Hi, we need a hand-guided pneumatic battery gripper with tilt for people who pack and install truck batteries. They lift them by hand now, and backs are suffering. It hangs from the air balancer on our light rail. The biggest battery is a 12 V lead-acid block of 55 kg, 318 x 176 mm over the lid and 230 mm high, with its vent caps at 223 mm. Below the lid the walls are 171 mm apart, and the rim's underside is 192 mm up. There's only 40 mm free beside each long side. One operator must pick it up, tilt it 15 degrees endways under full load and set it down.

The balancer lifts 70 kg in all, so the tool may weigh 15 kg. It has a swivel hook of 9 mm wire, and from the hook to the battery's lowest corner I can spare 900 mm, tilted or not. Air is clean and dry, 6 to 7 bar. The balancer's hoses are supply, lift pressure, release request, its return (open only with a slack rope), balance pressure and supply present. Charging rooms have hydrogen and acid, so nothing electric. I want grip for twice the load, dry or wet. Both hands must be occupied while it closes, it must not let go if the air fails or while the load hangs, and it must not shoot up if the battery is lost. The load should be taken within 3 seconds of the first press. People lean on handles: allow 400 N down and 200 N sideways. One handle should suit tall and short people.

We'll sell about 20 a year. Aim for 6,000 euros to build one, with the first year's tooling inside that. We're an ordinary lifting-gear builder: machining, sheet metal, welding and assembly here, and the usual foundries, moulders, rubber cutters, coaters and pneumatics dealers nearby.

**Design reasoning**

**What a 55 kg block in a 40 mm gap asks**

The battery weighs 540 N, so the grip must hold 1,080 N. Vents and terminals leave no good face on top for suction, and nothing can reach under a battery that stands on a floor. That leaves the two long walls. Scissor tongs would squeeze them without air, but their force comes only with the lift, so nothing could confirm the grip before the load is taken. I use air-driven jaws that reach full force first.

**Grip by rubber, with steel under the rim**

Soft gum rubber stands up to acid, and I assume a friction of 0.75 on a dry case. Twice the load then asks 1,080 / (2 x 0.75) = 720 N at each pad. A 40 mm cylinder with a 16 mm rod pulls 633 N at 6 bar, which is too little. A 50 mm one pulls 0.6 x π/4 x (50² - 16²) = 1,057 N. I estimate that seals and guides leave 750 N of it at the pad.

On a wet case friction may fall to 0.3. Two pads then hold 450 N, less than the battery. So each stainless pad backing has a steel lip that stands 3 mm below the lid's rim and reaches 2 mm under it. A slipping case drops 3 mm and rests there. Twice the load over two lips is 540 / (2 x 95) = 2.8 MPa on the rim.

The stroke is 25 mm. The pads close to 158 mm and open to 208 mm, which clears the 176 mm lid by 16 mm a side.

**Two cylinders that pass each other**

End to end on the centre line, the clamp cylinders would stand where the guides and the battery sensor belong. I put them on either side of a 30 mm square S355 beam, facing opposite ways. Beam, cylinders and jaws are then the same after half a turn, and one set of jaw parts serves both sides.

The pad sits 95 mm below the piston. Carried by the 16 mm piston rod alone, 1,057 N x 95 mm = 100 N m would mean 250 MPa in the rod and a worn rod seal. Each jaw therefore has its own stainless guide rod, 22 mm stepping to 20 mm, in two PTFE-lined bushes inside the beam. It takes 76 N m in one plane and 52 in the other, 92 N m together, which is about 90 MPa in its full section, ahead of the keyway. The jaw floats by 1 mm round a shoulder screw, so the piston rod takes no side load. A square key stops the guide from turning.

**Knowing that a battery is there**

A 100 mm disc on a 12 mm stem slides 8 mm through the middle of the beam and works a two-stage plunger valve. A 56 mm rubber boss keeps the touch near the stem, so the battery can't cock it. The valve counts the plate as seated within 1 mm of its stop and as free from 6 mm below it. A battery that has settled 3 mm onto the lips lies between the two and changes nothing.

**Tilt beside the column, not under it**

With the centre of mass 250 mm below the pivot, 15 degrees asks 540 x 0.25 x sin 15° = 35 N m, and the head's own weight adds 1. The tilt cylinder is 194 mm from pin to pin. In line with the column it would bring the tool to 984 mm, over the limit, so it hangs in front and pushes a lever.

The column hangs from a free hook, so it leans back as the battery tilts. Battery and head pull with 600 N at the pivot, 405 mm below the hook, and the column's own weight adds 14 N m. With the battery at 15 degrees the lean is 36 / (600 x 0.405 + 14) = 0.14, or 8 degrees, so the pivot must turn 23. A 16 mm stroke turns it 15 and would leave the battery at about 10. I use 24 mm, which turns it 23.4.

The lever's arm is 65 mm when level and 51.5 mm at full tilt. One 32 mm piston gives 482 N x 51.5 mm = 25 N m, too little. A larger single piston means a wider body in front of the operator. A tandem of two 32 mm pistons is 45 mm square and gives 897 N x 51.5 mm = 46 N m. The ends of its stroke are the tilt stops. Over nearly the whole swing the load itself pulls back toward level, so one piston is enough for the return. Throttles meter the air in as well as out, since two pushing pistons could otherwise overpress the single rod side that brakes them.

**Column and handles**

The column is 60 x 40 x 3 tube, open front and back near the foot so that tubes can pass through. Its two side walls still give 2 x 3 x 40² / 6 = 1,600 mm³. The tilt cylinder at 7 bar puts 1,047 N x 59 mm = 62 N m into them, or 39 MPa in bending.

Both handlebars are 22 x 2 tube. The left one is welded on. The right one turns on an M8 bolt and is set by a 3 mm pin in a ring of holes, in steps of 10 degrees. It carries the button box, and the second hand works a knob box on the left of the column.

**Air logic**

- *Close:* the green button, the black button and a seated plate are in series. They shift a bistable valve.
- *Hold:* a pilot-operated check valve on each rod side traps the closing air if the supply fails.
- *Take the load:* above 5.7 bar in the jaws, and with the buttons still held, the balance pressure changes from empty to loaded. A throttled pilot line keeps the first pressure surge from doing this early.
- *Lost battery:* the free plate resets the balance to empty.
- *Release:* the red key's air must come back through the balancer's slack-rope return, and then pass a valve that shuts above 1.5 bar of lift pressure.

**Plate, sheet and bar for 20 a year**

A cast head would replace several welded pieces, but its pattern would be paid for by 20 tools. The cost aim decides for laser-cut S355 plate, sawn and milled bar, turned pins and catalogue cylinders and valves. Bores and seats that must line up are cut after welding. Welded steel is powder-coated with its seats masked. Covers and boxes are folded 1.5 mm stainless 304, which stands acid mist unpainted; spilt battery acid attacks it and must be rinsed off.

**Tubes, assembly and service**

Inside, all tubes are 4 mm except the 8 mm supply. Five run as a bundle from the button box through the column. The opening line reaches the head through a slack loop that takes up the tilt.

The column and head are welded, machined and coated first. Bushes, sensor, clamp cylinders and jaws go into the head. The head is bolted into its fork, and the tilt cylinder is pinned on and levelled at its clevis thread. Valves, cover, regulator housing and right handle follow. A lid in the cover's back gives access to the pressure valves and throttles while the cover stays on.

**Check against the brief**

- **Twice the load, dry:** to be tested. I estimate 2 x 750 x 0.75 = 1,125 N against 1,080 N; the friction needs a pull test. The load is already taken at 5.7 bar, where the same sum gives 1,069 N, so the threshold valve must be set to 5.8.
- **Twice the load, wet:** missed by friction alone. A rimmed case rests on the lips; a wet battery without a rim must not be lifted. Each jaw needs a feeler valve that lets the load be taken only with a rim over its lip; dry rimless cases are then barred too.
- **Tilt 15 degrees loaded:** to be tested. The pivot turns 23.4 degrees, against the 23 that a freely hanging column asks. 46 N m stands against 36 there, before seal friction, but each 10 mm that the battery is gripped off centre can add 5 N m, and 1 degree of lean that takes a longer stroke or a push at the handles. If the operator holds the column upright, the battery goes on past 15 degrees, to about 20 at 6 bar. Unless the buyer allows that, the tilt valve must become a closed-centre one, which stops the tilt when the green key is let go. The tubes between column and head must be watched for kinks at the stop.
- **Tool mass, 15 kg:** met, 13 kg.
- **Side gap, 40 mm:** met, 33 mm with the jaws open; the feelers must keep within the 7 mm left.
- **Hook to lowest corner, 900 mm:** met, 755 mm level and 790 mm at the tilt's stop with the column upright. The hook's 9 mm wire has a 16 mm hole.
- **Load taken in 3 s:** to be tested; I expect 2 to 2.5 s.
- **Handles:** to be tested. With the load at the grip's middle, the left bar sees 97 MPa under 400 N. The right handle's lug sees about 160 MPa under 200 N sideways, and the hardened index pin up to 3.6 kN under 400 N down. The welds need a proof load.
- **One handle adjustable:** to be tried with the shortest and tallest operators. In 10 degree steps, from 35 below level to 45 above, the grip's middle rises by 197 mm.
- **Nothing electric:** met, all controls work by air.
- **Hydrogen and acid:** open. Static and sparks need an ignition assessment. Acid eats the zinc-plated screws and pins and the bare aluminium, which need stainless steel or a resistant coating.
- **Both hands occupied while it closes:** missed. Both must press to start the jaws, but the bistable valve finishes the stroke if one lets go; the load is then not taken. A spring-return valve in the closing line must stop the jaws when either button is let go, yet keep feeding the grip once the load is taken; at rest it must vent that line, or the jaws can't open again.
- **No release on air failure or under load, no shooting up:** provided for in the circuit, to be tested with each hose off. The balancer must limit the jolt while the valves switch: 540 N on 13 kg is about 4 g, so it needs an overspeed brake if it has none.
- **6,000 euros:** not costed; parts, labour and tooling must be priced before release. Bought cylinders, no dies or patterns, and shared jaw parts serve it.

I have yet to bring the feelers, the closing valve and the other changes named above into the model that follows. Its release waits for them, for the tests, the ignition assessment and the pricing, and for the balancer's brake.

design.py (build123d, millimetres) builds the pieces and their assembly, and ends with product, the parts list, where each made piece names the folder of its shop programs. Its other words: bodies: what moves as one, the first standing still; joins: how the copies of a body hold; joints: a tree, each at 0 in the pose drawn; stops: copies that meet at the end of a range; loops: pins that close a linkage; followers: pushed along until they touch; springs: their two ends; cables: drawn only; order: each copy with the way it comes from, and how far; show: about six seconds of the product at work; stands: false if it is held, hung or bolted down; mounted: what a wall, door or bench holds; part_of: the larger machine; carries: the load of its use; yearly: how many are made in a year; spec: the ratings, loads, sizes and flows of such a product; drives: what moves each axis; tools: tool points with their payload. Part 1 of 3:

FILE: design.py
"""Hand-guided pneumatic battery gripper for 55 kg, with tilt and balancing controls.

x runs across the battery, the operator stands at -y, and the battery's bottom is at z = 0.
"""

import math

from build123d import *


X, Y, Z = Vector(1, 0, 0), Vector(0, 1, 0), Vector(0, 0, 1)
SIDES = (-1, 1)
UP = (Align.CENTER, Align.CENTER, Align.MIN)
DOWN = (Align.CENTER, Align.CENTER, Align.MAX)
OVER = Rot(180, 0, 0)
HALF_TURNS = (Location(), Rot(0, 0, 180))  # beam, cylinders and jaws are the same after half a turn: right side, left side


def seat(point, way):
    """A place whose z axis points along way: for a screw, out of the face that its head bears on."""
    return Location(Plane(origin=point, z_dir=way))


def facing_x(x, y, z):
    """For a plate that is drawn as seen from +x, and is thick toward +x."""
    return Location(Plane((x, y, z), x_dir=Y, z_dir=X))


def facing_front(x, y, z):
    return Location(Plane((x, y, z), x_dir=X, z_dir=-Y))


def facing_back(x, y, z):
    return Location(Plane((x, y, z), x_dir=-X, z_dir=Y))


def facing_down(x, y, z):
    return Location(Plane((x, y, z), x_dir=-X, z_dir=-Z))


def spot(place, x=0, y=0, z=0):
    return (place * Pos(x, y, z)).position


def way(place, direction=Z):
    return spot(place, *direction) - place.position


# ---------------------------------------------------------------- sizes

# General
sheet = 1.5  # stainless covers; the inside bend radius is one thickness
bend = 2 * sheet  # outside bend radius
seam = 0.2  # gap where two flaps meet
slip = 0.05  # between a lid's flange and its box, whose free flaps spring by more than their bends stray
lap = 2 * sheet + slip
clearance_hole = {3: 3.4, 4: 4.5, 5: 5.5, 6: 6.6, 8: 9, 12: 12.5}
cover_hole, clinch_d = 3.6, 4.2  # M3 across a bend, and the seat of its clinch nut
countersink = {3: 6.72, 5: 11.2}  # ISO 10642
lead_in = 0.5
press, closing = 0.04, 0.03  # bronze bushes in H7 bores; their own bores are reamed over size by what they close
running = 0.05  # pins and rods are so much under size, before plating
clip_groove_d, clip_groove_w = 8, 1.05  # DIN 6799

case_w, case_l, case_h = 170.6, 310, 192
lid_w, lid_l, lid_h = 176, 318, 16
battery_y = -5
vent_d, vent_top, vent_pitch, vent_x = 34, 223, 38, -10
rib_count, rib_h = 13, 36

# Column
column_w, column_d, column_wall, column_r = 60, 40, 3, 4.5
column_z, column_top = 398, 720
column_l = column_top - column_z
cap_t, foot_t, foot_lip = 5, 8, 2
top_z = column_top + cap_t
window_w, window_z, window_h, window_r = 51, 416, 154, 3
rear_window_w, rear_window_h = 44, 36
lug_plate_z, lug_plate_h, lug_plate_gap = 508, 58, 0.05  # filed to the window and welded in flush, under a slit
lug_plate_t = 8
eye_w, eye_t, eye_d, eye_z = 34, 8, 16, 747
name_w, name_h, name_t, name_z, name_pitch = 52, 66, 1, 680, 57
column_at = Pos(0, 0, column_z)
name_at = facing_front(0, -column_d / 2, name_z)
name_screws = [name_at * Pos(0, s * name_pitch / 2, name_t) for s in SIDES]

# Tilt pivot
pivot_z, pivot_d, tilt_range = 350, 12, 23.42  # the free column leans back by 8 degrees, which leaves the battery 15
fork_w, fork_gap, fork_throat, fork_root, fork_corner = 30, 14, 8, 6.5, 9
fork_top = column_z - foot_t - pivot_z  # above the pivot
lever_t, lever_ear, lever_nose, lever_top, lever_bottom = 10, 15, 11, 338, 320
nose_t, nose_y = 9.6, -50  # the lever is skimmed where it lies in the clevis
bush_d, bush_l, bush_flange_d, bush_flange_t = 16, 4.8, 22, 1.75
bolt_head_d, bolt_head_h, bolt_key, bolt_socket, bolt_thread_l = 17, 3, 6, 4, 14
bolt_relief, bolt_relief_d = 2.5, 6.2
bolt_shoulder_l = fork_w + 0.5
fork_at = Pos(0, 0, pivot_z)
lever_at = facing_x(-lever_t / 2, 0, pivot_z)
pivot_bolt_at = seat((-fork_w / 2, 0, pivot_z), -X)

# Tilt cylinder: a tandem of two 32 mm pistons with ISO 21287 ends and G1/8 ports
# The ends of its stroke are the tilt's stops, and the clevis's thread and lock nut set the head level.
anchor_y, anchor_z, anchor_d = -54, 517, 10
clevis_y, clevis_z, clevis_pin_d = -67, 323, 10
lug_t, lug_gap, lug_r, lug_bottom, lug_top = 6, 15, 10, 509, 536
anchor_end, anchor_grip = 3, lug_gap + 2 * lug_t + 0.6
tilt_side = 45
tilt = dict(bore=32, rod=12, stroke=24, stages=2, side=tilt_side, corner=8, cap=13, length=112, out=0, port=9.73, square=32.5, mount=6,
            screws=[(a * 18.5, b * 8) for a in SIDES for b in SIDES], screw=3)
partition, partition_gap = 7, 0.5  # between the stages
tilt_eye_l, tilt_eye_t, tilt_eye_r, tilt_flange_t, tilt_flange_grip = 22, 14, 13, 9, 5.5  # ISO 15552 MP6
tilt_thread_l = 19
clevis_w, clevis_reach, clevis_nose, clevis_gap = 20, 40, 12, 10.2  # ISO 8140, M10 x 1.25
pin_distance = math.hypot(clevis_y - anchor_y, clevis_z - anchor_z)
tilt_way = Vector(0, clevis_y - anchor_y, clevis_z - anchor_z).normalized()
tilt_eye_at = Location(Plane((0, anchor_y, anchor_z), x_dir=tilt_way.cross(X) * -1, z_dir=tilt_way))  # ports toward +x
tilt_at = tilt_eye_at * Pos(0, 0, tilt_eye_l)
clevis_at = tilt_eye_at * Pos(0, 0, pin_distance)
eye_screws = [tilt_at * seat((a * tilt["square"] / 2, b * tilt["square"] / 2, -tilt_flange_grip), -Z) for a in SIDES for b in SIDES]
tilt_rod_end = pin_distance - tilt_eye_l - clevis_reach + 11

# Head
beam_w, beam_l, beam_r, beam_z = 30, 162, 2, 255
beam_top = beam_z + beam_w / 2
# Each jaw's guide runs in two ISO 3547 bushes. The inner one passes freely through the outer one's seat,
# and each stops on a shoulder that leaves room for a puller's claws
inner_bush = dict(bore=20, seat=23, length=30, shoulder=14)  # the shoulder's distance from the beam's middle
outer_bush = dict(bore=22, seat=25, length=15, shoulder=65.5)
bush_shoulder, guide_floor = 0.5, 10
inner_mouth = inner_bush["shoulder"] + inner_bush["length"] + 0.5
key_w, key_h, key_l, key_x = 8, 8, 18, 55  # DIN 6880 square key steel: it keeps the jaw from turning on its guide
key_proud = 1  # the clamp cylinder stands close behind it, and keeps it in its keyway
key_slot_w, keyway_w, keyway_floor = key_w - 0.02, key_w + 0.06, beam_w / 2 + key_proud - key_h - 0.2
key_at = facing_front(key_x, -beam_w / 2 - key_proud, beam_z)
vent_hole_d, vent_hole_x = 2.5, 12  # lets the air out from behind each guide rod
bridge_w, bridge_t, bridge_l, bridge_top = 25, 8, 128, 327
bridge_h, bridge_root, bridge_edge = bridge_top - beam_top, 4, 3
plate_t, plate_w, plate_h = 6, 66, 64  # faced after welding, square to the guides
gusset_t, gusset_l, gusset_w = 5, 42, 27
beam_at = Pos(0, 0, beam_z)

# Clamp cylinders: ISO 21287, 50 bore, 25 stroke, G1/8 ports, ordered with an M8 rod thread
clamp = dict(bore=50, rod=16, stroke=25, stages=1, side=65.5, corner=7, cap=13, length=70, out=6, port=9.73, square=46.5, mount=8,
             screws=[(a * u, b * v) for u, v in ((27.5, 13), (13, 27.5)) for a in SIDES for b in SIDES], screw=3)
clamp_x, clamp_y, clamp_z, clamp_rod_proud = -2, -49, 269, 8
spigot, port_in, tie_short = 3, 7, 7  # of both cylinders' caps
squeeze = 0.45  # of the piston and rod seals
clamp_at = facing_x(clamp_x, clamp_y, clamp_z)
plate_at = facing_x(clamp_x - plate_t, -(beam_w + plate_w) / 2, clamp_z)
clamp_screws = [clamp_at * Pos(a * clamp["square"] / 2, b * clamp["square"] / 2, -plate_t) * OVER for a in SIDES for b in SIDES]
clamp_rod_end = clamp["length"] + clamp_rod_proud + clamp["out"]
jaw_range = [-clamp["out"], clamp["stroke"] - clamp["out"]]

# Jaws: the right one is drawn
# A shoulder screw couples the piston rod to the jaw, which floats between its head and the spacer, so that the rod only pulls
rod_screw_d, rod_screw_l, rod_head_d, rod_head_h, rod_thread_l = 10, 16, 16, 4, 12
side_float, end_float = 1, 0.2
spacer_d, spacer_bore = 18, rod_screw_d + 0.2
jaw_t, jaw_w, jaw_bottom, jaw_step, jaw_top, jaw_ear, jaw_back, jaw_r = 8, 95, 163, 243, 282, 61, 28, 2
jaw_x = clamp_x + clamp_rod_end + rod_screw_l + rod_head_h - jaw_t
spacer_l = rod_screw_l + rod_head_h - jaw_t - end_float
jaw_rows, jaw_pitch = (8, 21, 32), 39  # the top row is spare, for a taller pad
pad_h, pad_t, backing_t, pad_hole_d = 22, 5, 4, 7
lip_h, lip_t, lip_relief_d = 4, 4, 8.2  # the backing's steel lip reaches under the lid's rim, 3 below it
guide_l, guide_step, guide_spigot_d, guide_spigot_l = 77, 43, 8, 3
guide_collar_d, guide_collar_t, guide_root = 32, 5, 2  # the 5 mm fillet weld runs round this collar
keyway_end = jaw_x + jaw_range[0] - key_x - key_l / 2 - 1
jaw_at = facing_x(jaw_x, 0, jaw_bottom)
jaw_holes = [jaw_at * Pos(k * jaw_pitch, row) * OVER for row in jaw_rows for k in (-1, 0, 1)]
pad_screws = [s * Pos(0, 0, backing_t) for s in jaw_holes[:6]]
backing_at = jaw_at * Rot(0, 180, 0)
pad_at = backing_at * Pos(0, 0, backing_t)
rod_screw_at = seat((jaw_x + jaw_t - rod_head_h, clamp_y, clamp_z), X)
guide_at = Location(Plane((jaw_x, 0, beam_z), x_dir=-Y, z_dir=-X))  # the keyway faces the cylinder

# Sensing plate, drawn pressed
disc_d, disc_t, sensor_travel = 100, 5, 8  # the plate follows a battery that settles onto the lips, and drops out only if it is gone
facing_d, facing_t, facing_hole_d = 56, 2, 12  # a boss in the middle, so that the battery can't cock the stem
disc_z = vent_top + facing_t
stem_z = disc_z + disc_t
stem_foot_d, stem_d, stem_l, stem_tap = 15, 12, 54, 13
stem_foot_l = beam_z - beam_w / 2 - stem_z
stem_bush = dict(bore=stem_d, seat=14, length=25)  # ISO 3547, pressed in from below against a shoulder
stem_groove_z = stem_foot_l + beam_w + sensor_travel
spring_d, spring_wire, spring_coils, spring_free = 18, 1.3, 3, 22
sensor_w, sensor_l, sensor_h, sensor_z, plunger_travel = 15.5, 50, 22, 294, 7
bracket_t, bracket_w, bracket_h, bracket_slot = 3, 22, 21, 3  # its slots set the two trip points, 1 and 6 mm before the plate's stop
sensor_at = Pos(0, 0, sensor_z)
sensor_screws = [facing_front(x, -8, 306) for x in (8, 18)]
sensor_ports = [facing_back(x, sensor_w - 8, z) for z in (308, 299) for x in (29, 38)]  # the stage for a seated plate, then that for a free one
sensor_washers = [s * Pos(0, 0, -sensor_w - bracket_t) * OVER for s in sensor_screws]
bracket_at = facing_back(13, sensor_w - 8, bridge_top - bridge_t - bracket_h / 2)
disc_screw = seat((0, 0, disc_z), -Z)

# Handlebars
bar_d, bar_wall, grip_l, grip_floor = 22, 2, 121, 4
grip_bore = bar_d - 0.7  # stretched over the bar
left_y, left_z, left_l = -1, 468, 197
handle_y, handle_z, handle_slope = -76, 568, 35
bar_rise, bar_back, right_l = 41, 10, 224  # above and behind the clamping bolt
arm_t, arm_back, arm_front = 6, 7, 25
ring_r, handle_lug_t, index_r, index_d = 23, 8, 18, 3
index_seat_d, index_hole_d = index_d - 0.02, index_d + 0.1
index_first, index_step, index_count, index_set = 70, -20, 10, -10  # degrees from +y
index_spare = 80  # the pin's second seat uses the upper four holes: the bar rises from here in steps of 10 degrees
ring_bottom, ring_top = 539, 564  # where the lug meets the column
handle_at = Pos(0, handle_y, handle_z) * Rot(handle_slope, 0, 0)  # -y along the bar, z square to it
arm_at = handle_at * facing_x(-arm_t / 2, 0, 0)
ring_at = facing_x(-arm_t / 2 - handle_lug_t, handle_y, handle_z)
right_bar_at = handle_at * facing_front(0, bar_back, bar_rise)
left_bar_at = Location(Plane((-column_w / 2, left_y, left_z), x_dir=-Y, z_dir=-X))
index_at = ring_at * Rot(0, 0, index_set) * Pos(index_r, 0, 0)

# Button box, under the right handlebar
box_w, box_h, box_l, box_bevel, box_front, box_x = 100, 68, 47, 12, 96, 7
box_top = bar_rise - bar_d / 2
button_x, panel_hole = 32, 22.5  # IEC 60947-5-1
label_l, label_h, label_t = 44, 50, 1.5
lid_flange, access_d = 14, 9
tab_w, tab_l, tab_t, tab_pitch = 14, 36, 5, 22  # the box is screwed to a tab on the bar's far side
tab_x = math.sqrt(tab_t * (bar_d - tab_t)) + tab_w / 2
tab_at = handle_at * Pos(tab_x, box_l / 2 - box_front, box_top)
box_at = handle_at * facing_back(box_x, -box_front, box_top - box_h / 2)
box_lid_at = handle_at * facing_front(box_x, box_l - box_front, box_top - box_h / 2)
label_at = box_at * facing_x(box_w / 2, 6, box_l / 2 + 1)
label_screws = [label_at * Pos(u, v, label_t) for v in (16, -17) for u in (-9, 20)]  # the first two also hold the lid
box_lid_screws = [Location(Plane(p.position + X * (box_w + label_t), z_dir=X)) for p in label_screws[:2]]
box_screws = [tab_at * Pos(0, s * tab_pitch / 2, -sheet) * OVER for s in SIDES]
box_access = [s * Pos(0, 0, box_h - sheet) for s in box_screws]
rocker_at = handle_at * Pos(box_x - button_x, box_l / 2 - box_front, box_top)
green_at = handle_at * Pos(box_x + button_x, box_l / 2 - box_front - 4, box_top)
box_grommet_d = 26
box_grommet_at = box_lid_at * Pos(-28, 14) * Rot(180, 0, 0)

# Long cover, fitting tray and regulator housing
cover_front, cover_back, cover_z, cover_h = 10, 82, 402, 319
cover_w = column_w + 2 * sheet + 2 * slip
cover_window = (46, 46, 683, 5)  # width, height, level and corner of the way into the housing
service_w, service_z, service_top, service_r = 42, 418, 634, 5  # the valves are plugged and set through this opening in its back
service_lid_w, service_lap, service_pitch = 54, 13, 28
service_h = service_top - service_z
tray_t, tray_flange = 2, 15
tray_w = cover_w + 2 * tray_t + 1.2
housing_front, housing_back, housing_z = 70, 123, 650
housing_w = cover_w + 2 * sheet + 2 * slip
union_x, union_y = 15, (42, 66, 110)
cover_at = facing_front(0, cover_back, cover_z)
tray_at = facing_down(0, column_d / 2, top_z)
housing_at = facing_front(0, housing_back, housing_z)
housing_lid_at = facing_down(0, cover_back + 0.5, top_z)
cover_screws = [seat((s * cover_w / 2, 14, z), X * s) for s in SIDES for z in (493, 716)]
housing_screws = [seat((s * housing_w / 2, 75, z), X * s) for s in SIDES for z in (660, 702)]
housing_lid_screws = [seat((s * housing_w / 2, 94, 718), X * s) for s in SIDES]
service_lid_at = facing_back(0, cover_back, service_z + service_h / 2)
service_screws = [service_lid_at * Pos(a * service_pitch / 2, b * (service_h + service_lap + 1) / 2, sheet) for a in SIDES for b in SIDES]
unions = [Pos(s * union_x, y, top_z) for y in union_y for s in SIDES]
regulators = [facing_back(s * union_x, housing_back, 672) for s in SIDES]

# Knob box, on the cover's left side: x runs into it from the knobs' face, y up along that face
knob_w, knob_l, knob_h, knob_lean, knob_pitch = 68, 102, 54, 30, 64
knob_gap, knob_grommet_d = 0.5, 20
knob_at = facing_x(-cover_w / 2 - knob_gap - knob_h, 15, 419) * Rot(0, 0, -knob_lean)
knob_base_at = knob_at * Pos(knob_w / 2, knob_l / 2, knob_h + knob_gap) * Rot(0, 180, 0)
black_at, selector_at = (knob_at * Location(Plane((0, knob_l / 2 + s * knob_pitch / 2, knob_h / 2), x_dir=Y * -s, z_dir=-X)) for s in SIDES)
knob_screws = [knob_at * seat((w, (1 + s) * knob_l / 2, knob_h - 8), Y * s) for s in SIDES for w in (14, knob_w - 14)]
knob_base_screws = [knob_at * seat((w, u, knob_h + knob_gap - sheet), -Z) for w, u in ((14, 20), (44, 30), (14, 74))]
knob_grommet_at = knob_at * seat((24, knob_l / 2, knob_h + knob_gap - sheet), -Z)

# Clinch nuts behind the M3 screws of the covers, with the sheet that each is pressed into
clinch_nuts = [(host, s * Pos(0, 0, -depth) * OVER) for host, screws, depth in (
    ("Button box", label_screws[2:], label_t + sheet), ("Button box lid", label_screws[:2], label_t + lap), ("Button box lid", box_lid_screws, lap),
    ("Knob box base", knob_screws, lap), ("Long cover", housing_screws, lap), ("Housing lid", housing_lid_screws, lap),
    ("Long cover", service_screws, 2 * sheet)) for s in screws]

valve_plate_w, valve_plate_t, valve_plate_z, valve_plate_h = 52, 5, 456, 238
valve_w, switch_w, valve_h, manifold_h, valve_x = 20, 14, 20.5, 25.5, 13
main_valve_l, balance_valve_l, switch_l, manifold_l = 80, 72, 56, 62
lower_row, middle_row, upper_row = 508, 580, 646
collar_d, collar_l, tube_d, hose_d, pushed_in = 8, 4, 4, 8, 6
main_ports = [(0, 13 * k) for k in range(-2, 3)]  # pilot, outlet, supply, outlet, pilot
balance_ports = [(0, 12 * k) for k in range(-2, 3)]  # pilot, inlet, outlet, inlet, pilot
*switch_ports, switch_screw = [(0, 10 * k - 15) for k in range(4)]  # the two pressure valves have three ports and a setting screw
manifold_ports = [(s * 5, 11 * k - 16.5) for k in range(4) for s in SIDES]
valve_y = column_d / 2 + valve_plate_t
valve_plate_at = facing_back(0, column_d / 2, valve_plate_z + valve_plate_h / 2)
clamp_valve_at = facing_back(-valve_x, valve_y, lower_row)
tilt_valve_at = facing_back(valve_x, valve_y, lower_row) * Rot(0, 0, 180)
manifold_at, release_valve_at, grip_valve_at = (facing_back(x, valve_y, middle_row) for x in (-union_x, 3, 18))
balance_valve_at = facing_back(valve_x, valve_y, upper_row)
manifold_inlet = manifold_at * seat((0, manifold_l / 2, union_y[0] - valve_y), Y)  # the supply tube has the upper row's length to bow in
valve_plate_screws = [valve_plate_at * Pos(x, s * (valve_plate_h / 2 - 6), valve_plate_t) for x, s in ((-12, -1), (12, -1), (0, 1))]
valve_screws = [place * Pos(0, s * (length / 2 - 4), valve_h) for place, length in (
    (clamp_valve_at, main_valve_l), (tilt_valve_at, main_valve_l), (release_valve_at, switch_l),
    (grip_valve_at, switch_l), (balance_valve_at, balance_valve_l)) for s in SIDES]
manifold_screws = [manifold_at * Pos(0, s * (manifold_l / 2 - 4), manifold_h) for s in SIDES]
throttle_l, throttle_at = 32, facing_back(-8, 65, 425)  # in the closing line; its screw faces the service opening
pilot_throttle_at = facing_back(17, 52, 427) * Rot(0, 0, 180)  # likewise, in the threshold valve's pilot line
shuttle_t, shuttle_l, shuttle_pitch = 9, 24, 9
shuttle_at = Pos(25, 62, 520) * Rot(0, 0, 90)  # in the balance valve's "empty" pilot line
shuttle_ports = [*(seat((s * shuttle_pitch / 2, 0, -shuttle_l / 2), -Z) for s in SIDES), Pos(0, 0, shuttle_l / 2)]  # inlet, inlet, outlet
exhausts = [seat((valve_w / 2, s * 13, valve_h / 2), X) for s in SIDES]

# Panel buttons
button_travel, key_travel, key_pitch, selector_turn = 3, 2, 21, 60
button_ports = [seat((9, 0, z), X) for z in (-17.5, -26)]
twin_ports = [seat((9, y, z), X) for y, z in ((-4.5, -17.5), (4.5, -17.5), (0, -25.5))]
rocker_valve_at = rocker_at * Rot(0, 0, 90)
green_valve_at = green_at * Rot(0, 0, 180)

# Fittings on the head
check_h, check_side, check_reach, ring_t = 31, 8, 22, 4
small_elbow_h, small_elbow_reach, port_elbow_h, port_elbow_reach, tee_arm = 14, 17, 12, 16, 13
throttle_elbow_h, throttle_elbow_reach = 11, 19
clamp_ports = [clamp_at * seat((0, clamp["side"] / 2, z), Y) for z in (port_in, clamp["length"] - port_in)]
check_valves = [turn * Pos(clamp_ports[1].position + Z * ring_t) * Rot(0, 0, 180) for turn in HALF_TURNS]
pilot_elbows = [place * Pos(0, 0, check_h) for place in check_valves]
port_elbows = [Pos(clamp_ports[0].position) * Rot(0, 0, 40), Pos((HALF_TURNS[1] * clamp_ports[0]).position)]
tilt_elbows = [tilt_at * Location(Plane((0, tilt["side"] / 2, z), x_dir=aim, z_dir=Y))
               for z, aim in ((port_in, Z), (tilt["length"] - port_in, X))]
tees = [Location(Plane(point, x_dir=run, z_dir=branch)) for point, run, branch in (
    ((-30, 22, 364.25), (0, -2, 1), (-1, -2, -4)),  # pilots of the check valves, fed from below through a loop that takes up the tilt
    ((49, 49, 313.75), -Y, -X),  # cap sides of the cylinders
    ((-20, 49, 340), -Z, X),  # rod side of the left cylinder
    ((38, 28, 337), -Y, Z),  # rod side of the right cylinder, and the threshold valve's pilot
    ((-25, 32, 404), -Z, X),  # the opening line, where it leaves the cover
    ((20, 32, 404), -Z, -X),  # its branch to the shuttle valve
    ((0, 73, 445), X, -Z))]  # the grip signal, to the clamp valve and the threshold valve

# The bundle of five tubes from the button box, down into the column and out through its back
bundle_way = [Vector(p) for p in ((-22, -112, 561), (-26, -88, 563), (-26, -56, 542), (-25, -33, 513), (-18, -24, 492), (-10, 8, 436))]
ties = [Location(Plane((a + b) / 2, x_dir=X - (b - a) * ((b - a).X / (b - a).length ** 2), z_dir=b - a)) for a, b in zip(bundle_way[1:3], bundle_way[2:])]

# Hook and the balancer's rope
hook_r, hook_wire, hook_tip, rope_d = 14, 9, 185, 5
hook_z = eye_z + eye_d / 2 + math.sqrt((hook_r - hook_wire / 2) ** 2 - (eye_t / 2) ** 2)
swivel_z, swivel_l = hook_z + 26, 52
lift_stroke, lift_left = 1500, 150
outlet_z = swivel_z + swivel_l + lift_left + 5


# ---------------------------------------------------------------- shared features

def profile(*corners):
    """A closed outline through corners (x, y) or (x, y, radius)."""
    with BuildSketch() as sketch:
        Polygon(*[c[:2] for c in corners], align=None)
        for corner in corners:
            if len(corner) == 3:
                fillet(sketch.vertices().sort_by_distance((*corner[:2], 0))[0], corner[2])
    return sketch.sketch if sketch.sketch.faces()[0].normal_at().Z > 0 else Sketch([-sketch.sketch.faces()[0]])


def half_section(*corners):
    """The section of a round piece about z, through corners (diameter, z) or (diameter, z, radius)."""
    return Plane.XZ * profile(*[(c[0] / 2, *c[1:]) for c in corners])


def touch(point, centre, radius, side):
    """Where a line from point touches a circle, on its left (1) or right (-1) as seen from the centre."""
    reach = Vector(*point) - Vector(*centre)
    rim = reach.normalized().rotate(Axis.Z, side * math.degrees(math.acos(radius / reach.length))) * radius
    return centre[0] + rim.X, centre[1] + rim.Y


def holes(seats, d, depth, place=Location()):
    """Holes that go in from each seat, in the piece that stands at place."""
    with Locations(*[place.inverse() * s for s in seats]):
        Cylinder(d / 2, depth, align=DOWN, mode=Mode.SUBTRACT)


def sunk_holes(seats, size, depth, place=Location()):
    holes(seats, clearance_hole[size], depth, place)
    with Locations(*[place.inverse() * s for s in seats]):
        Cone(size / 2, countersink[size] / 2, (countersink[size] - size) / 2, align=DOWN, mode=Mode.SUBTRACT)


def hexagon(across, z0, z1, mode=Mode.ADD):
    with BuildSketch(Plane.XY.offset(z0)) as sketch:
        RegularPolygon(across / 2, 6, major_radius=False)
    extrude(sketch.sketch, z1 - z0, mode=mode)


def flap(start, end, height, t=sheet, wider=(0, 0)):
    """Folds a flap up from an edge of a base that lies on z = 0, to the left of start-end; wider closes the corners beside it."""
    start, end = Vector(*start), Vector(*end)
    along = (end - start).normalized()
    section = Plane(end, x_dir=along.cross(Z), z_dir=-along)
    with BuildSketch(section) as knee:
        with Locations((0, 2 * t)):
            Circle(2 * t)
            Circle(t, mode=Mode.SUBTRACT)
        Rectangle(2 * t, 2 * t, align=Align.MIN, mode=Mode.INTERSECT)
    extrude(knee.sketch, (end - start).length)
    with BuildSketch(section.offset(-wider[1])) as leg:
        with Locations((t, 2 * t)):
            Rectangle(t, height - 2 * t, align=Align.MIN)
    extrude(leg.sketch, (end - start).length + sum(wider))


def push_ins(seats, length=collar_l):
    """Push-in ports for the 4 mm tube."""
    with Locations(*seats):
        Cylinder(collar_d / 2, length, align=UP)
    holes([s * Pos(0, 0, length) for s in seats], tube_d + 0.1, min(length + 4, 12))


# ---------------------------------------------------------------- column weldment

def make_column():
    with BuildPart() as part:
        with BuildSketch():
            RectangleRounded(column_w, column_d, column_r)
            RectangleRounded(column_w - 2 * column_wall, column_d - 2 * column_wall, column_r - column_wall, mode=Mode.SUBTRACT)
        extrude(amount=column_l)
        with BuildSketch(Plane.XZ):
            with Locations((0, window_z - column_z + window_h / 2)):
                RectangleRounded(window_w, window_h, window_r)
        extrude(amount=column_d, mode=Mode.SUBTRACT)
        with BuildSketch(Plane.XZ):
            with Locations((0, window_z - column_z + rear_window_h / 2)):
                RectangleRounded(rear_window_w, rear_window_h, window_r)
        extrude(amount=-column_d, mode=Mode.SUBTRACT)
        holes(name_screws + cover_screws, 3, 8, column_at)
        holes(valve_plate_screws, 3, 12, column_at)
    return part.part


def make_lug_plate():
    with BuildPart() as part:
        Box(window_w - 2 * lug_plate_gap, lug_plate_h, lug_plate_t, align=(Align.CENTER, Align.MIN, Align.MIN))
    return part.part


def make_column_cap():
    with BuildPart() as part:
        with BuildSketch():
            RectangleRounded(column_w, column_d, column_r)
        extrude(amount=cap_t)
    return part.part


def make_eye_plate():
    rise = eye_z - top_z
    with BuildPart() as part:
        with BuildSketch():
            Circle(eye_w / 2)
            Rectangle(eye_w, rise, align=(Align.CENTER, Align.MAX))
            Circle(eye_d / 2, mode=Mode.SUBTRACT)
        extrude(amount=eye_t)
    return part.part


def make_foot_plate():
    with BuildPart() as part:
        with BuildSketch():
            RectangleRounded(column_w + 2 * foot_lip, column_d + 2 * foot_lip, column_r)
        extrude(amount=foot_t)
    return part.part


def make_fork():
    """The origin is on the tilt axis."""
    half = fork_w / 2
    with BuildPart() as part:
        with BuildSketch(Plane.YZ):
            add(profile((-half, -half, fork_corner), (half, -half, fork_corner), (half, fork_top), (-half, fork_top)))
            Circle(pivot_d / 2, mode=Mode.SUBTRACT)
        extrude(amount=half, both=True)
        with BuildSketch(Plane.XZ):
            with Locations((0, fork_top - fork_throat)):
                RectangleRounded(fork_gap, 2 * fork_top, fork_root, align=(Align.CENTER, Align.MAX))
        extrude(amount=fork_w, both=True, mode=Mode.SUBTRACT)
    return part.part


def make_fitting_tray():
    half, length = tray_w / 2 - 2 * tray_t, cover_back - column_d / 2
    with BuildPart() as part:
        Box(2 * half, length, tray_t, align=(Align.CENTER, Align.MIN, Align.MIN))
        flap((half, 0), (half, length), tray_flange, tray_t)
        flap((-half, length), (-half, 0), tray_flange, tray_t)
        holes(unions[:4], clearance_hole[12], tray_t, tray_at)
    return part.part


def make_cylinder_lug():
    """The origin is on the anchor pin."""
    wall = -column_d / 2 - anchor_y
    low, high = (wall, lug_bottom - anchor_z), (wall, lug_top - anchor_z)
    with BuildPart() as part:
        with BuildSketch():
            add(profile(low, high, touch(high, (0, 0), lug_r, 1), touch(low, (0, 0), lug_r, -1)))
            Circle(lug_r)
            Circle(anchor_d / 2, mode=Mode.SUBTRACT)
        extrude(amount=lug_t)
    return part.part


def make_handle_lug():
    """Its ring of holes sets the right handlebar's slope. The origin is on the clamping bolt."""
    wall = -column_d / 2 - handle_y
    low, high = (wall, ring_bottom - handle_z), (wall, ring_top - handle_z)
    with BuildPart() as part:
        with BuildSketch():
            add(profile(low, high, (0, high[1]), touch(low, (0, 0), ring_r, -1)))
            Circle(ring_r)
            Circle(clearance_hole[8] / 2, mode=Mode.SUBTRACT)
            with PolarLocations(index_r, index_count, index_first, index_count * index_step):
                Circle(index_hole_d / 2, mode=Mode.SUBTRACT)
        extrude(amount=handle_lug_t)
    return part.part


def bar_section():
    with BuildSketch() as sketch:
        Circle(bar_d / 2)
        Circle(bar_d / 2 - bar_wall, mode=Mode.SUBTRACT)
    return sketch.sketch


def make_left_handlebar():
    with BuildPart() as part:
        extrude(bar_section(), left_l)
    return part.part


# ---------------------------------------------------------------- right handlebar and button box

def make_right_handlebar():
    with BuildPart() as part:
        extrude(bar_section(), right_l)
    return part.part


def make_box_tab():
    with BuildPart() as part:
        x, y = tab_w / 2, tab_l / 2
        extrude(profile((-x, y), (-x, -y), (x, -y, 3), (x, y, 3)), tab_t)
        holes(box_screws, 4, sheet + tab_t, tab_at)
    return part.part


def make_handle_arm():
    back, front = (arm_back, box_top), (-arm_front, box_top)
    with BuildPart() as part:
        with BuildSketch():
            add(profile(back, front, touch(front, (0, 0), ring_r, 1), (arm_back, 0)))
            Circle(ring_r)
            Circle(clearance_hole[8] / 2, mode=Mode.SUBTRACT)
            with PolarLocations(index_r, 2, index_set - handle_slope, index_spare - index_set, endpoint=True):
                Circle(index_seat_d / 2, mode=Mode.SUBTRACT)
        extrude(amount=arm_t)
    return part.part


def box_corners(inset):
    """The button box's end, so far inside its skin."""
    x, y, cut = box_w / 2 - inset, box_h / 2 - inset, box_bevel - inset * (1 - math.tan(math.radians(22.5)))
    return [(x, y), (-x, y), (-x, cut - y), (cut - x, -y), (x - cut, -y), (x, cut - y)]


def make_button_box():
    corners = box_corners(bend)
    wider = [sheet - seam] * 2 + [sheet * math.tan(math.radians(22.5)) - seam] * 4
    with BuildPart() as part:
        extrude(profile(*corners), sheet)
        for k in range(6):
            flap(corners[k - 1], corners[k], box_l, wider=(wider[k - 1], wider[k]))
        holes([rocker_at, green_at], panel_hole, sheet, box_at)
        holes(box_screws, clearance_hole[4], sheet, box_at)
        holes(box_access, access_d, sheet, box_at)
        holes(label_screws[:2] + box_lid_screws, cover_hole, 4, box_at)
        holes(label_screws[2:], clinch_d, 4, box_at)
    return part.part


def make_button_box_lid():
    # Closes the box toward the column
    corners = box_corners(sheet + seam)
    half, top, low = box_w / 2 - sheet - slip - bend, corners[0][1], corners[2][1] + 1
    with BuildPart() as part:
        extrude(profile((half, top), (-half, top), (-half, low - 4), corners[3], corners[4], (half, low - 4)), sheet)
        flap((half, low), (half, top), lid_flange)
        flap((-half, top), (-half, low), lid_flange)
        holes([box_grommet_at], box_grommet_d, sheet, box_lid_at)
        holes(label_screws[:2] + box_lid_screws, clinch_d, 6, box_lid_at)
    return part.part


def make_label_plate():
    with BuildPart() as part:
        with BuildSketch():
            RectangleRounded(label_h, label_l, 1.5)
        extrude(amount=label_t)
        holes(label_screws, cover_hole, label_t, label_at)
    return part.part


# ---------------------------------------------------------------- covers

def make_name_plate():
    with BuildPart() as part:
        with BuildSketch():
            RectangleRounded(name_w, name_h, 2)
        extrude(amount=name_t)
        holes(name_screws, clearance_hole[3], name_t, name_at)
    return part.part


def make_long_cover():
    half, depth = cover_w / 2 - bend, cover_back - cover_front
    with BuildPart() as part:
        with BuildSketch():
            Rectangle(2 * half, cover_h, align=(Align.CENTER, Align.MIN))
            with Locations((0, cover_window[2] - cover_z)):
                RectangleRounded(*cover_window[:2], cover_window[3], mode=Mode.SUBTRACT)
            with Locations((0, service_z + service_h / 2 - cover_z)):
                RectangleRounded(service_w, service_h, service_r, mode=Mode.SUBTRACT)
        extrude(amount=sheet)
        flap((half, 0), (half, cover_h), depth)
        flap((-half, cover_h), (-half, 0), depth)
        holes([left_bar_at * Pos(0, 0, 2)], bar_d + 9, 3, cover_at)  # clears the handlebar's weld
        holes(cover_screws, cover_hole, sheet, cover_at)
        holes(housing_screws + service_screws, clinch_d, 4, cover_at)
        holes(knob_base_screws, clearance_hole[4], 4, cover_at)
        holes([knob_grommet_at], knob_grommet_d, 4, cover_at)
    return part.part


def make_service_lid():
    # Closes the long cover's back
    with BuildPart() as part:
        with BuildSketch():
            RectangleRounded(service_lid_w, service_h + 2 * service_lap, 3)
        extrude(amount=sheet)
        holes(service_screws, cover_hole, sheet, service_lid_at)
    return part.part


def make_regulator_housing():
    half, top, depth = housing_w / 2 - bend, top_z - sheet - housing_z, housing_back - housing_front
    free, close = housing_back - cover_back - 0.5, sheet - seam
    with BuildPart() as part:
        extrude(profile((-half, bend), (half, bend), (half, top), (-half, top)), sheet)
        flap((half, bend), (half, top), depth, wider=(close, 0))
        flap((-half, top), (-half, bend), depth, wider=(0, close))
        flap((-half, bend), (half, bend), free, wider=(close, close))
        with Locations((0, top_z - tray_flange - 0.5 - housing_z, free)):  # clears the tray's flanges
            Box(housing_w, tray_flange, depth, align=(Align.CENTER, Align.MIN, Align.MIN), mode=Mode.SUBTRACT)
        fillet(part.edges().filter_by(Axis.X).group_by(Axis.Z)[-1], 3)
        holes(housing_screws + housing_lid_screws, cover_hole, sheet, housing_at)
        holes(regulators, clearance_hole[12], sheet, housing_at)
    return part.part


def make_housing_lid():
    half, length = cover_w / 2 - bend, housing_back - housing_lid_at.position.Y
    with BuildPart() as part:
        Box(2 * half, length, sheet, align=(Align.CENTER, Align.MIN, Align.MIN))
        flap((half, 0), (half, length - bend - 0.5), lid_flange)
        flap((-half, length - bend - 0.5), (-half, 0), lid_flange)
        holes(unions[4:], clearance_hole[12], sheet, housing_lid_at)
        holes(housing_lid_screws, clinch_d, 4, housing_lid_at)
    return part.part


def make_knob_box():
    corners = [(bend, bend), (knob_w - bend, bend), (knob_w - bend, knob_l - bend), (bend, knob_l - bend)]
    with BuildPart() as part:
        extrude(profile(*corners), sheet)
        for k in range(4):
            flap(corners[k - 1], corners[k], knob_h, wider=(sheet - seam, sheet - seam))
        holes([black_at, selector_at], panel_hole, sheet, knob_at)
        holes(knob_screws, cover_hole, sheet, knob_at)
    return part.part


def make_knob_box_base():
    # Screwed to the long cover, inside the knob box
    x, y = knob_w / 2 - sheet - 0.5, knob_l / 2 - sheet - slip - bend
    with BuildPart() as part:
        Box(2 * x, 2 * y, sheet, align=UP)
        flap((x, y), (-x, y), lid_flange)
        flap((-x, -y), (x, -y), lid_flange)
        holes(knob_base_screws, clearance_hole[4], sheet, knob_base_at)
        holes([knob_grommet_at], knob_grommet_d, sheet, knob_base_at)
        holes(knob_screws, clinch_d, 4, knob_base_at)
    return part.part


def make_valve_plate():
    with BuildPart() as part:
        with BuildSketch():
            RectangleRounded(valve_plate_w, valve_plate_h, 3)
        extrude(amount=valve_plate_t)
        holes(valve_plate_screws, clearance_hole[3], valve_plate_t, valve_plate_at)
        holes(valve_screws + manifold_screws, 3, manifold_h + valve_plate_t, valve_plate_at)
    return part.part


# ---------------------------------------------------------------- head weldment

def make_beam():
    ends, under = [seat((s * beam_l / 2, 0, 0), X * s) for s in SIDES], seat((0, 0, -beam_w / 2), -Z)
    with BuildPart() as part:
        with BuildSketch(Plane.YZ):
            RectangleRounded(beam_w, beam_w, beam_r)
        extrude(amount=beam_l / 2, both=True)
        for bush, floor in ((inner_bush, guide_floor), (outer_bush, inner_mouth)):
            holes(ends, bush["seat"] - 2 * bush_shoulder, beam_l / 2 - floor)
            holes(ends, bush["seat"], beam_l / 2 - bush["shoulder"])
        holes([under], stem_bush["seat"] - 2 * bush_shoulder, beam_w)
        holes([under], stem_bush["seat"], stem_bush["length"])
        holes([under * Pos(s * vent_hole_x, 0) for s in SIDES], vent_hole_d, beam_w / 2)
        inner_mouths = [end * Pos(0, 0, inner_mouth - beam_l / 2) for end in ends]
        for seats, bush, depth in ((ends, outer_bush, lead_in), ([under], stem_bush, lead_in), (inner_mouths, inner_bush, 0.3)):
            with Locations(*seats):
                Cone(bush["seat"] / 2, bush["seat"] / 2 + lead_in, depth, align=DOWN, mode=Mode.SUBTRACT)
        for turn in HALF_TURNS:
            with BuildSketch(Plane(turn * beam_at.inverse() * key_at)):
                SlotOverall(key_l, key_slot_w)
            extrude(amount=-key_h, mode=Mode.SUBTRACT)
    return part.part


def make_bridge():
    x, inner, under = bridge_l / 2, bridge_l / 2 - bridge_t, bridge_h - bridge_t
    with BuildPart() as part:
        extrude(Plane.XZ * profile((inner, 0), (x, 0), (x, bridge_h, bridge_edge), (-x, bridge_h, bridge_edge), (-x, 0), (-inner, 0),
                                   (-inner, under, bridge_root), (inner, under, bridge_root)), bridge_w / 2, both=True)
    return part.part


def make_tilt_lever():
    """The origin is on the tilt axis."""
    pin, root = (clevis_y, clevis_z - pivot_z), (-lever_ear, lever_top - pivot_z)
    low, bridge = lever_bottom - pivot_z, bridge_top - pivot_z
    with BuildPart() as part:
        with BuildSketch():
            add(profile((bridge_w / 2, bridge), (lever_ear, bridge + 6), (lever_ear, 0), (-lever_ear, 0), (*root, 4),
                        touch(root, pin, lever_nose, 1), (clevis_y, low), (-bridge_w / 2, low), (-bridge_w / 2, bridge)))
            Circle(lever_ear)
            with Locations(pin):
                Circle(lever_nose)
                Circle(clevis_pin_d / 2, mode=Mode.SUBTRACT)
            Circle(bush_d / 2, mode=Mode.SUBTRACT)
        extrude(amount=lever_t)
        with Locations((nose_y, pin[1], nose_t)):
            Box(4 * lever_nose, 4 * lever_nose, lever_t, align=(Align.MAX, Align.CENTER, Align.MIN), mode=Mode.SUBTRACT)
    return part.part


def make_cylinder_plate():
    x, y = plate_w / 2, plate_h / 2
    with BuildPart() as part:
        extrude(profile((x, -y), (x, y, 2), (-x, y, 3), (-x, -y, 3)), plate_t)
        holes(clamp_screws, clearance_hole[8], plate_t, plate_at)
    return part.part


def make_gusset():
    """The origin is in the corner between beam and cylinder plate."""
    with BuildPart() as part:
        extrude(profile((0, 0), (-gusset_l, 0), (-gusset_l, -2), (-2, -gusset_w), (0, -gusset_w)), gusset_t)
    return part.part


def make_sensor_bracket():
    with BuildPart() as part:
        x, y = bracket_w / 2, bracket_h / 2
        extrude(profile((x, y), (-x, y), (-x, -y, 3), (x, -y, 3)), bracket_t)
        with BuildSketch():
            with Locations(*[tuple((bracket_at.inverse() * s).position)[:2] for s in sensor_screws]):
                SlotCenterToCenter(bracket_slot, clearance_hole[3], rotation=90)
        extrude(amount=bracket_t, mode=Mode.SUBTRACT)
    return part.part


# ---------------------------------------------------------------- jaws

def make_jaw():
    half, step, top = jaw_w / 2, jaw_step - jaw_bottom, jaw_top - jaw_bottom
    with BuildPart() as part:
        extrude(profile((-half, 0, jaw_r), (half, 0, jaw_r), (half, step, jaw_r), (jaw_back, step, jaw_r), (jaw_back, top, jaw_r),
                        (-jaw_ear, top, jaw_r), (-jaw_ear, step, jaw_r), (-half, step, jaw_r)), jaw_t)
        holes(jaw_holes, 3, jaw_t, jaw_at)
        blind = half_section((0, 0), (guide_spigot_d, 0), (guide_spigot_d, guide_spigot_l + 0.5), (0, guide_spigot_l + 0.5 + 0.3 * guide_spigot_d))
        revolve(Pos(0, beam_z - jaw_bottom) * blind, Axis((0, beam_z - jaw_bottom, 0), Z), mode=Mode.SUBTRACT)  # locates the guide rod
        holes([rod_screw_at], rod_screw_d + 2 * side_float, jaw_t, jaw_at)
        holes([rod_screw_at * Pos(0, 0, rod_head_h)], rod_head_d + 2 * side_float, rod_head_h, jaw_at)
    return part.part


def make_guide_rod():
    """The origin is on the jaw's inner face; the keyway faces +x."""
    outer, inner, spigot_d = outer_bush["bore"] - running, inner_bush["bore"] - running, guide_spigot_d - 0.1
    with BuildPart() as part:
        revolve(half_section((0, -guide_spigot_l), (spigot_d - 1, -guide_spigot_l), (spigot_d, lead_in - guide_spigot_l), (spigot_d, 0),
                             (guide_collar_d, 0), (guide_collar_d, guide_collar_t), (outer, guide_collar_t, guide_root),
                             (outer, guide_step - 2), (inner, guide_step), (inner, guide_l - 1), (inner - 1, guide_l), (0, guide_l)), Axis.Z)
        with BuildSketch(Plane.YZ.offset(keyway_floor)):
            with Locations((0, guide_l)):
                SlotOverall(2 * (guide_l - keyway_end), keyway_w, rotation=90)
        extrude(amount=key_h, mode=Mode.SUBTRACT)
    return part.part


def make_rod_spacer():
    with BuildPart() as part:
        Cylinder(spacer_d / 2, spacer_l, align=UP)
        chamfer(part.edges().filter_by(GeomType.CIRCLE), lead_in)
        Hole(spacer_bore / 2)
    return part.part


def make_pad_backing():
    """The origin is the middle of its lower edge, on the jaw."""
    with BuildPart() as part:
        with BuildSketch():
            RectangleRounded(jaw_w, pad_h + lip_h, jaw_r, align=(Align.CENTER, Align.MIN))
        extrude(amount=backing_t + lip_t)
        with Locations((0, 0, backing_t)):
            Box(jaw_w, pad_h, lip_t, align=(Align.CENTER, Align.MIN, Align.MIN), mode=Mode.SUBTRACT)
        holes([s * Pos(0, 0, lip_t) for s in pad_screws[3:]], lip_relief_d, lip_t, backing_at)  # room for the countersink
        sunk_holes(pad_screws, 3, backing_t, backing_at)
    return part.part


def make_jaw_pad():
    with BuildPart() as part:
        extrude(profile((-jaw_w / 2, 0, jaw_r), (jaw_w / 2, 0, jaw_r), (jaw_w / 2, pad_h), (-jaw_w / 2, pad_h)), pad_t)
        holes([s * Pos(0, 0, pad_t) for s in pad_screws], pad_hole_d, pad_t, pad_at)
    return part.part


# ---------------------------------------------------------------- sensing plate

def make_sensing_disc():
    with BuildPart() as part:
        Cylinder(disc_d / 2, disc_t, align=UP)
        sunk_holes([disc_screw], 5, disc_t, Pos(0, 0, disc_z))
    return part.part


def make_disc_facing():
    # Keeps the disc off the battery
    with BuildPart() as part:
        Cylinder(facing_d / 2, facing_t, align=UP)
        Hole(facing_hole_d / 2)
    return part.part


def make_sensor_stem():
    d, groove_top = stem_d - running, stem_groove_z + clip_groove_w
    with BuildPart() as part:
        revolve(half_section((0, stem_tap + 4.3), (4.2, stem_tap + 3), (4.2, stem_tap), (5, stem_tap), (5, 0), (stem_foot_d, 0),
                             (stem_foot_d, stem_foot_l), (d, stem_foot_l), (d, stem_groove_z), (clip_groove_d, stem_groove_z),
                             (clip_groove_d, groove_top), (d, groove_top), (d, stem_l - lead_in), (d - 1, stem_l), (0, stem_l)), Axis.Z)
    return part.part


def make_sensor_spring():
    with BuildPart() as part:
        Cylinder(spring_d / 2, stem_foot_l, align=UP)
        Hole(spring_d / 2 - spring_wire)
    return part.part


# ---------------------------------------------------------------- tilt pins and bushes

def make_pivot_bush():
    """The flange stands on z = 0, the seat goes down."""
    bore, d = pivot_d + closing, bush_d + press
    with BuildPart() as part:
        revolve(half_section((bore, -bush_l), (d - 1, -bush_l), (d, lead_in - bush_l), (d, 0), (bush_flange_d, 0),
                             (bush_flange_d, bush_flange_t), (bore + 0.6, bush_flange_t), (bore, bush_flange_t - 0.3)), Axis.Z)
    return part.part


def make_pivot_bolt():
    """A low-headed shoulder bolt: its nut seats on the shoulder, and can't pinch the fork."""
    d, end = pivot_d - running, -bolt_shoulder_l - bolt_thread_l
    with BuildPart() as part:
        revolve(half_section((0, end), (6.4, end), (8, end + 0.8), (8, -bolt_shoulder_l - bolt_relief), (bolt_relief_d, -bolt_shoulder_l - bolt_relief),
                             (bolt_relief_d, -bolt_shoulder_l), (d - 1, -bolt_shoulder_l), (d, lead_in - bolt_shoulder_l), (d, 0), (bolt_head_d, 0),
                             (bolt_head_d, bolt_head_h - 1), (bolt_head_d - 2, bolt_head_h), (0, bolt_head_h)), Axis.Z)
        hexagon(bolt_key, bolt_head_h - bolt_socket, bolt_head_h, Mode.SUBTRACT)
        holes([Pos(0, 0, bolt_head_h)], bolt_key, bolt_socket + 1.5)
    return part.part


def make_anchor_pin():
    half = anchor_grip / 2
    with BuildPart() as part:
        Cylinder((anchor_d - running) / 2, anchor_grip + 2 * anchor_end)
        chamfer(part.edges().filter_by(GeomType.CIRCLE), lead_in)
        for s in SIDES:
            inner, outer = s * half, s * (half + clip_groove_w)
            revolve(half_section((clip_groove_d, inner), (anchor_d, inner), (anchor_d, outer), (clip_groove_d, outer)), Axis.Z, mode=Mode.SUBTRACT)
    return part.part


# ---------------------------------------------------------------- bought cylinders: z runs out from the rear face, the ports face +y

def cylinder_section(c):
    with BuildSketch() as sketch:
        RectangleRounded(c["side"], c["side"], c["corner"])
        with PolarLocations(c["side"] / 2, 4):
            Rectangle(4, 3.5, mode=Mode.SUBTRACT)  # sensor grooves
    return sketch.sketch


def barrel(c):
    with BuildPart() as part:
        extrude(Pos(0, 0, c["cap"]) * cylinder_section(c), c["length"] - 2 * c["cap"])
        Hole(c["bore"] / 2)
        if c["stages"] > 1:  # the partition is drawn in one with the barrel
            z, rod = partition_z(c), c["rod"]
            revolve(half_section((rod + 1, z), (c["bore"] + 1, z), (c["bore"] + 1, z + partition), (rod + 1, z + partition),
                                 (rod + 1, z + 5), (rod + 6, z + 5), (rod + 6, z + 1), (rod + 1, z + 1)), Axis.Z)
            holes([seat((0, c["side"] / 2, z - 2), Y)], 2.5, c["side"] / 2 - rod)  # vents the first stage
        with Locations(*c["screws"]):
            Hole(c["screw"] / 2)
    return part.part


def end_cap(c, front):
    """Drawn as the rear cap; the front cap is turned over."""
    face, d = c["cap"] + spigot, c["bore"] - 0.1
    with BuildPart() as part:
        extrude(cylinder_section(c), c["cap"])
        revolve(half_section((0, 1), (d, 1), (d, face - 2.4), (d - 2, face - 2.4), (d - 2, face - 0.8), (d, face - 0.8), (d, face), (0, face)), Axis.Z)
        port = seat((0, c["side"] / 2, port_in), Y)
        with Locations(port):
            Box(c["port"] + 2, c["port"] + 2, 3, align=DOWN)
        holes([port], c["port"], 6.5)
        holes([port], 2.5, c["side"] / 2 - c["bore"] * 0.38 + 1)
        holes([Pos(0, c["bore"] * 0.38, face)], 2.5, face - port_in + 1)
        with Locations(*c["screws"]):
            Hole(c["screw"] / 2)
        if front:
            holes([seat((*p, 0), -Z) for p in c["screws"]], 2 * c["screw"] + 0.4, c["screw"] + 0.5)
            Hole(c["rod"] / 2 + 0.5)
            holes([seat((0, 0, 1), -Z)], c["rod"] + 6, 4)
            holes([Pos(0, 0, face)], c["rod"] + 2, 10)
        holes(mounts(c), c["mount"], c["cap"])
        if front:
            holes(mounts(c), 1.5 * c["mount"], 3)
    return part.part

def mounts(c):
    return [seat((a * c["square"] / 2, b * c["square"] / 2, 0), -Z) for a in SIDES for b in SIDES]


def stage_pitch(c):
    return (c["length"] - 2 * (c["cap"] + spigot) + partition + 2 * partition_gap) / c["stages"]


def stages(c):
    return [Pos(0, 0, k * stage_pitch(c)) for k in range(c["stages"])]


def partition_z(c):
    return c["cap"] + spigot + stage_pitch(c) - partition - partition_gap


def piston_span(c):
    start = c["cap"] + spigot + c["out"]
    return start, start + stage_pitch(c) - partition - 2 * partition_gap - c["stroke"]


def piston_rod(c, end):
    (a, b), d, rod = piston_span(c), c["bore"] - 0.6, c["rod"] - running
    with BuildPart() as part:
        revolve(half_section((0, a), (rod, a), (rod, end - lead_in), (rod - 1, end), (0, end)), Axis.Z)
        for stage in stages(c):
            revolve(stage * half_section((0, a), (d, a), (d, a + 2), (d - 6, a + 2), (d - 6, a + 6), (d, a + 6), (d, b - 5), (d - 3, b - 5), (d - 3, b - 2),
                                         (d, b - 2), (d, b), (0, b)), Axis.Z)
        if c is clamp:
            holes([Pos(0, 0, end)], 8, 16)
        else:
            revolve(half_section((10, end - tilt_thread_l), (rod, end - tilt_thread_l), (rod, end), (10, end)), Axis.Z, mode=Mode.SUBTRACT)
            holes([seat((0, 0, a), -Z)], 3, stage_pitch(c) + 1)  # the hollow rod feeds the second stage
            holes([seat((0, rod / 2, a + stage_pitch(c) - 1.1), Y)], 2, rod)
    return part.part


def ring(bore, d, z0, z1):
    with BuildPart() as part:
        revolve(half_section((bore, z0), (d, z0), (d, z1), (bore, z1)), Axis.Z)
    return part.part


def piston_seal(c):
    return ring(c["bore"] - 6.6, c["bore"] + 2 * squeeze, piston_span(c)[0] + 2.5, piston_span(c)[0] + 5.5)


def wear_band(c):
    return ring(c["bore"] - 3.6, c["bore"] - 0.08, piston_span(c)[1] - 5, piston_span(c)[1] - 2)


def cap_seal(c):
    return ring(c["bore"] - 2.1, c["bore"] + 0.3, c["cap"] + spigot - 2.15, c["cap"] + spigot - 1.05)


def rod_bush(c):
    return ring(c["rod"], c["rod"] + 2, c["cap"] + spigot - 10, c["cap"] + spigot)


def rod_seal(c):
    return ring(c["rod"] - 2 * squeeze, c["rod"] + 6, 1.4, 4.6)


def tie_screw(c):
    """Drawn at the front cap, head down."""
    sunk, d = c["screw"] + 0.5, c["screw"]
    with BuildPart() as part:
        revolve(half_section((0, 0.3), (2 * d - 0.6, 0.3), (2 * d, 0.6), (2 * d, sunk), (d, sunk), (d, c["length"] - tie_short), (0, c["length"] - tie_short)), Axis.Z)
        hexagon(2.5, 0, 2, Mode.SUBTRACT)
    return part.part


def front(c):
    return Pos(0, 0, c["length"]) * Rot(0, 180, 0)


def make_clamp_barrel():
    return barrel(clamp)


def make_clamp_rear_cap():
    return end_cap(clamp, False)


def make_clamp_front_cap():
    return end_cap(clamp, True)


def make_clamp_piston_rod():
    return piston_rod(clamp, clamp_rod_end)


def make_tilt_barrel():
    return barrel(tilt)


def make_tilt_rear_cap():
    return end_cap(tilt, False)


def make_tilt_front_cap():
    return end_cap(tilt, True)


def make_tilt_piston_rod():
    return piston_rod(tilt, tilt_rod_end)


def make_tilt_eye():
    """The swivel flange on the rear cap; its ball is drawn in one with it"""
    with BuildPart() as part:
        with BuildSketch(Plane.XY.offset(tilt_eye_l - tilt_flange_t)):
            RectangleRounded(tilt["side"], tilt["side"], tilt["corner"])
        extrude(amount=tilt_flange_t)
        with BuildSketch(Plane.XZ):
            Circle(tilt_eye_r)
            Rectangle(2 * tilt_eye_r, tilt_eye_l - 1, align=(Align.CENTER, Align.MIN))
        extrude(amount=tilt_eye_t / 2 - 1.75, both=True)
        Cylinder(anchor_d / 2 + 2, tilt_eye_t, rotation=(90, 0, 0))
        holes([seat((0, tilt_eye_t / 2, 0), Y)], anchor_d, tilt_eye_t)
        holes(eye_screws, clearance_hole[6], tilt_flange_grip, tilt_eye_at)
        holes([s * OVER for s in eye_screws], 11, tilt_flange_t, tilt_eye_at)
    return part.part


def make_clevis():
    """The origin is on its pin; the piston rod comes from -z."""
    with BuildPart() as part:
        with Locations((0, 0, clevis_nose)):
            Box(clevis_w, clevis_w, clevis_nose + 25, align=DOWN)
        chamfer(part.faces().sort_by(Axis.Z)[-1].edges().filter_by(Axis.Y), 5)
        chamfer(part.edges().filter_by(Axis.Z), 1.5)
        revolve(half_section((0, -clevis_reach), (17, -clevis_reach), (18, lead_in - clevis_reach), (18, -25), (0, -25)), Axis.Z)
        with Locations((0, 0, -20)):
            Box(clevis_w, clevis_gap, clevis_reach, align=UP, mode=Mode.SUBTRACT)
        holes([seat((0, 0, -clevis_reach), -Z)], 10, 20)
        holes([seat((0, clevis_w / 2, 0), Y)], clevis_pin_d, clevis_w)
    return part.part


def make_clevis_pin():
    d, groove = clevis_pin_d - running, -clevis_w - 0.2
    with BuildPart() as part:
        revolve(half_section((0, groove - 3), (d - 1, groove - 3), (d, groove - 2.5), (d, groove - 1.05), (8, groove - 1.05), (8, groove), (d, groove),
                             (d, 0), (14, 0), (14, 1.5), (12, 2.5), (0, 2.5)), Axis.Z)
    return part.part


def wrapped_bush(bush):
    return ring(bush["bore"] + 0.02, bush["seat"] + 0.02, 0, bush["length"])


def make_guide_bush():
    return wrapped_bush(inner_bush)


def make_outer_bush():
    return wrapped_bush(outer_bush)


def make_stem_bush():
    return wrapped_bush(stem_bush)


def make_guide_key():
    with BuildPart() as part:
        with BuildSketch():
            SlotOverall(key_l, key_w)
        extrude(amount=-key_h)
    return part.part


def make_rod_screw():
    """The origin is under its head."""
    d, end = rod_screw_d - running, -rod_screw_l - rod_thread_l
    with BuildPart() as part:
        revolve(half_section((0, end), (6.4, end), (8, end + 0.8), (8, -rod_screw_l), (d, -rod_screw_l), (d, 0), (rod_head_d, 0),
                             (rod_head_d, rod_head_h - lead_in), (rod_head_d - 1, rod_head_h), (0, rod_head_h)), Axis.Z)
        hexagon(5, 0.5, rod_head_h, Mode.SUBTRACT)
    return part.part



def valve_body(length, height, ports, width=valve_w, silenced=False):
    """Lies on z = 0, with its push-in ports on top."""
    with BuildPart() as part:
        Box(width, length, height, align=UP)
        chamfer(part.edges().filter_by(Axis.Z), 1)
        push_ins([Pos(*p, height) for p in ports])
        holes([Pos(0, s * (length / 2 - 4), height) for s in SIDES], 3.3, height)
        if silenced:
            holes(exhausts, 5, 5)
        if ports is switch_ports:
            with Locations((*switch_screw, height)):
                Cylinder(4.5, 3, align=UP)  # the setting screw's lock ring
                Cylinder(2.5, 9, align=UP)
            with Locations((*switch_screw, height + 9)):
                Box(5, 0.8, 1.5, align=DOWN, mode=Mode.SUBTRACT)
        if ports is manifold_ports:
            inlet = manifold_at.inverse() * manifold_inlet
            with Locations(inlet):
                Cylinder(7, 12, align=UP)
            holes([inlet * Pos(0, 0, 12)], hose_d + 0.1, 12)
    return part.part


def make_main_valve():
    return valve_body(main_valve_l, valve_h, main_ports, silenced=True)


def make_threshold_valve():
    return valve_body(switch_l, valve_h, switch_ports, switch_w)


def make_release_valve():
    return valve_body(switch_l, valve_h, switch_ports, switch_w)


def make_balance_valve():
    return valve_body(balance_valve_l, valve_h, balance_ports)


def make_manifold():
    return valve_body(manifold_l, manifold_h, manifold_ports)


def make_line_throttle():
    """The tube runs along y; the needle's screw points to +z."""
    with BuildPart() as part:
        Cylinder(4.5, throttle_l, rotation=(90, 0, 0))
        revolve(half_section((0, 0), (8, 0), (8, 7), (4, 7), (4, 9), (7, 9), (7, 12, 0.5), (0, 12)), Axis.Z)
        Cylinder(tube_d / 2 + 0.05, throttle_l, rotation=(90, 0, 0), mode=Mode.SUBTRACT)
    return part.part


def make_shuttle_valve():
    """It hangs in its tubes: either inlet, below, feeds the outlet above."""
    with BuildPart() as part:
        with BuildSketch():
            SlotCenterToCenter(shuttle_pitch, shuttle_t)
        extrude(amount=shuttle_l / 2, both=True)
        push_ins(shuttle_ports)
    return part.part


def make_silencer():
    with BuildPart() as part:
        Cylinder(2.5, 4, align=DOWN)
        hexagon(8, 0, 3)
        revolve(half_section((0, 3), (7, 3), (5, 5), (0, 5)), Axis.Z)
    return part.part


def make_regulator():
    """The housing's outer face is at z = 0; the set screw is turned from outside."""
    with BuildPart() as part:
        with Locations((0, 0, -sheet)):
            Box(22, 22, 24, align=DOWN)
        chamfer(part.edges().filter_by(Axis.Z), 2)
        revolve(half_section((0, -sheet), (12, -sheet), (12, 8), (6, 8), (6, 10), (10, 10), (10, 17, 1), (0, 17)), Axis.Z)
        push_ins([seat((0, s * 5, -sheet - 24), -Z) for s in SIDES])
    return part.part
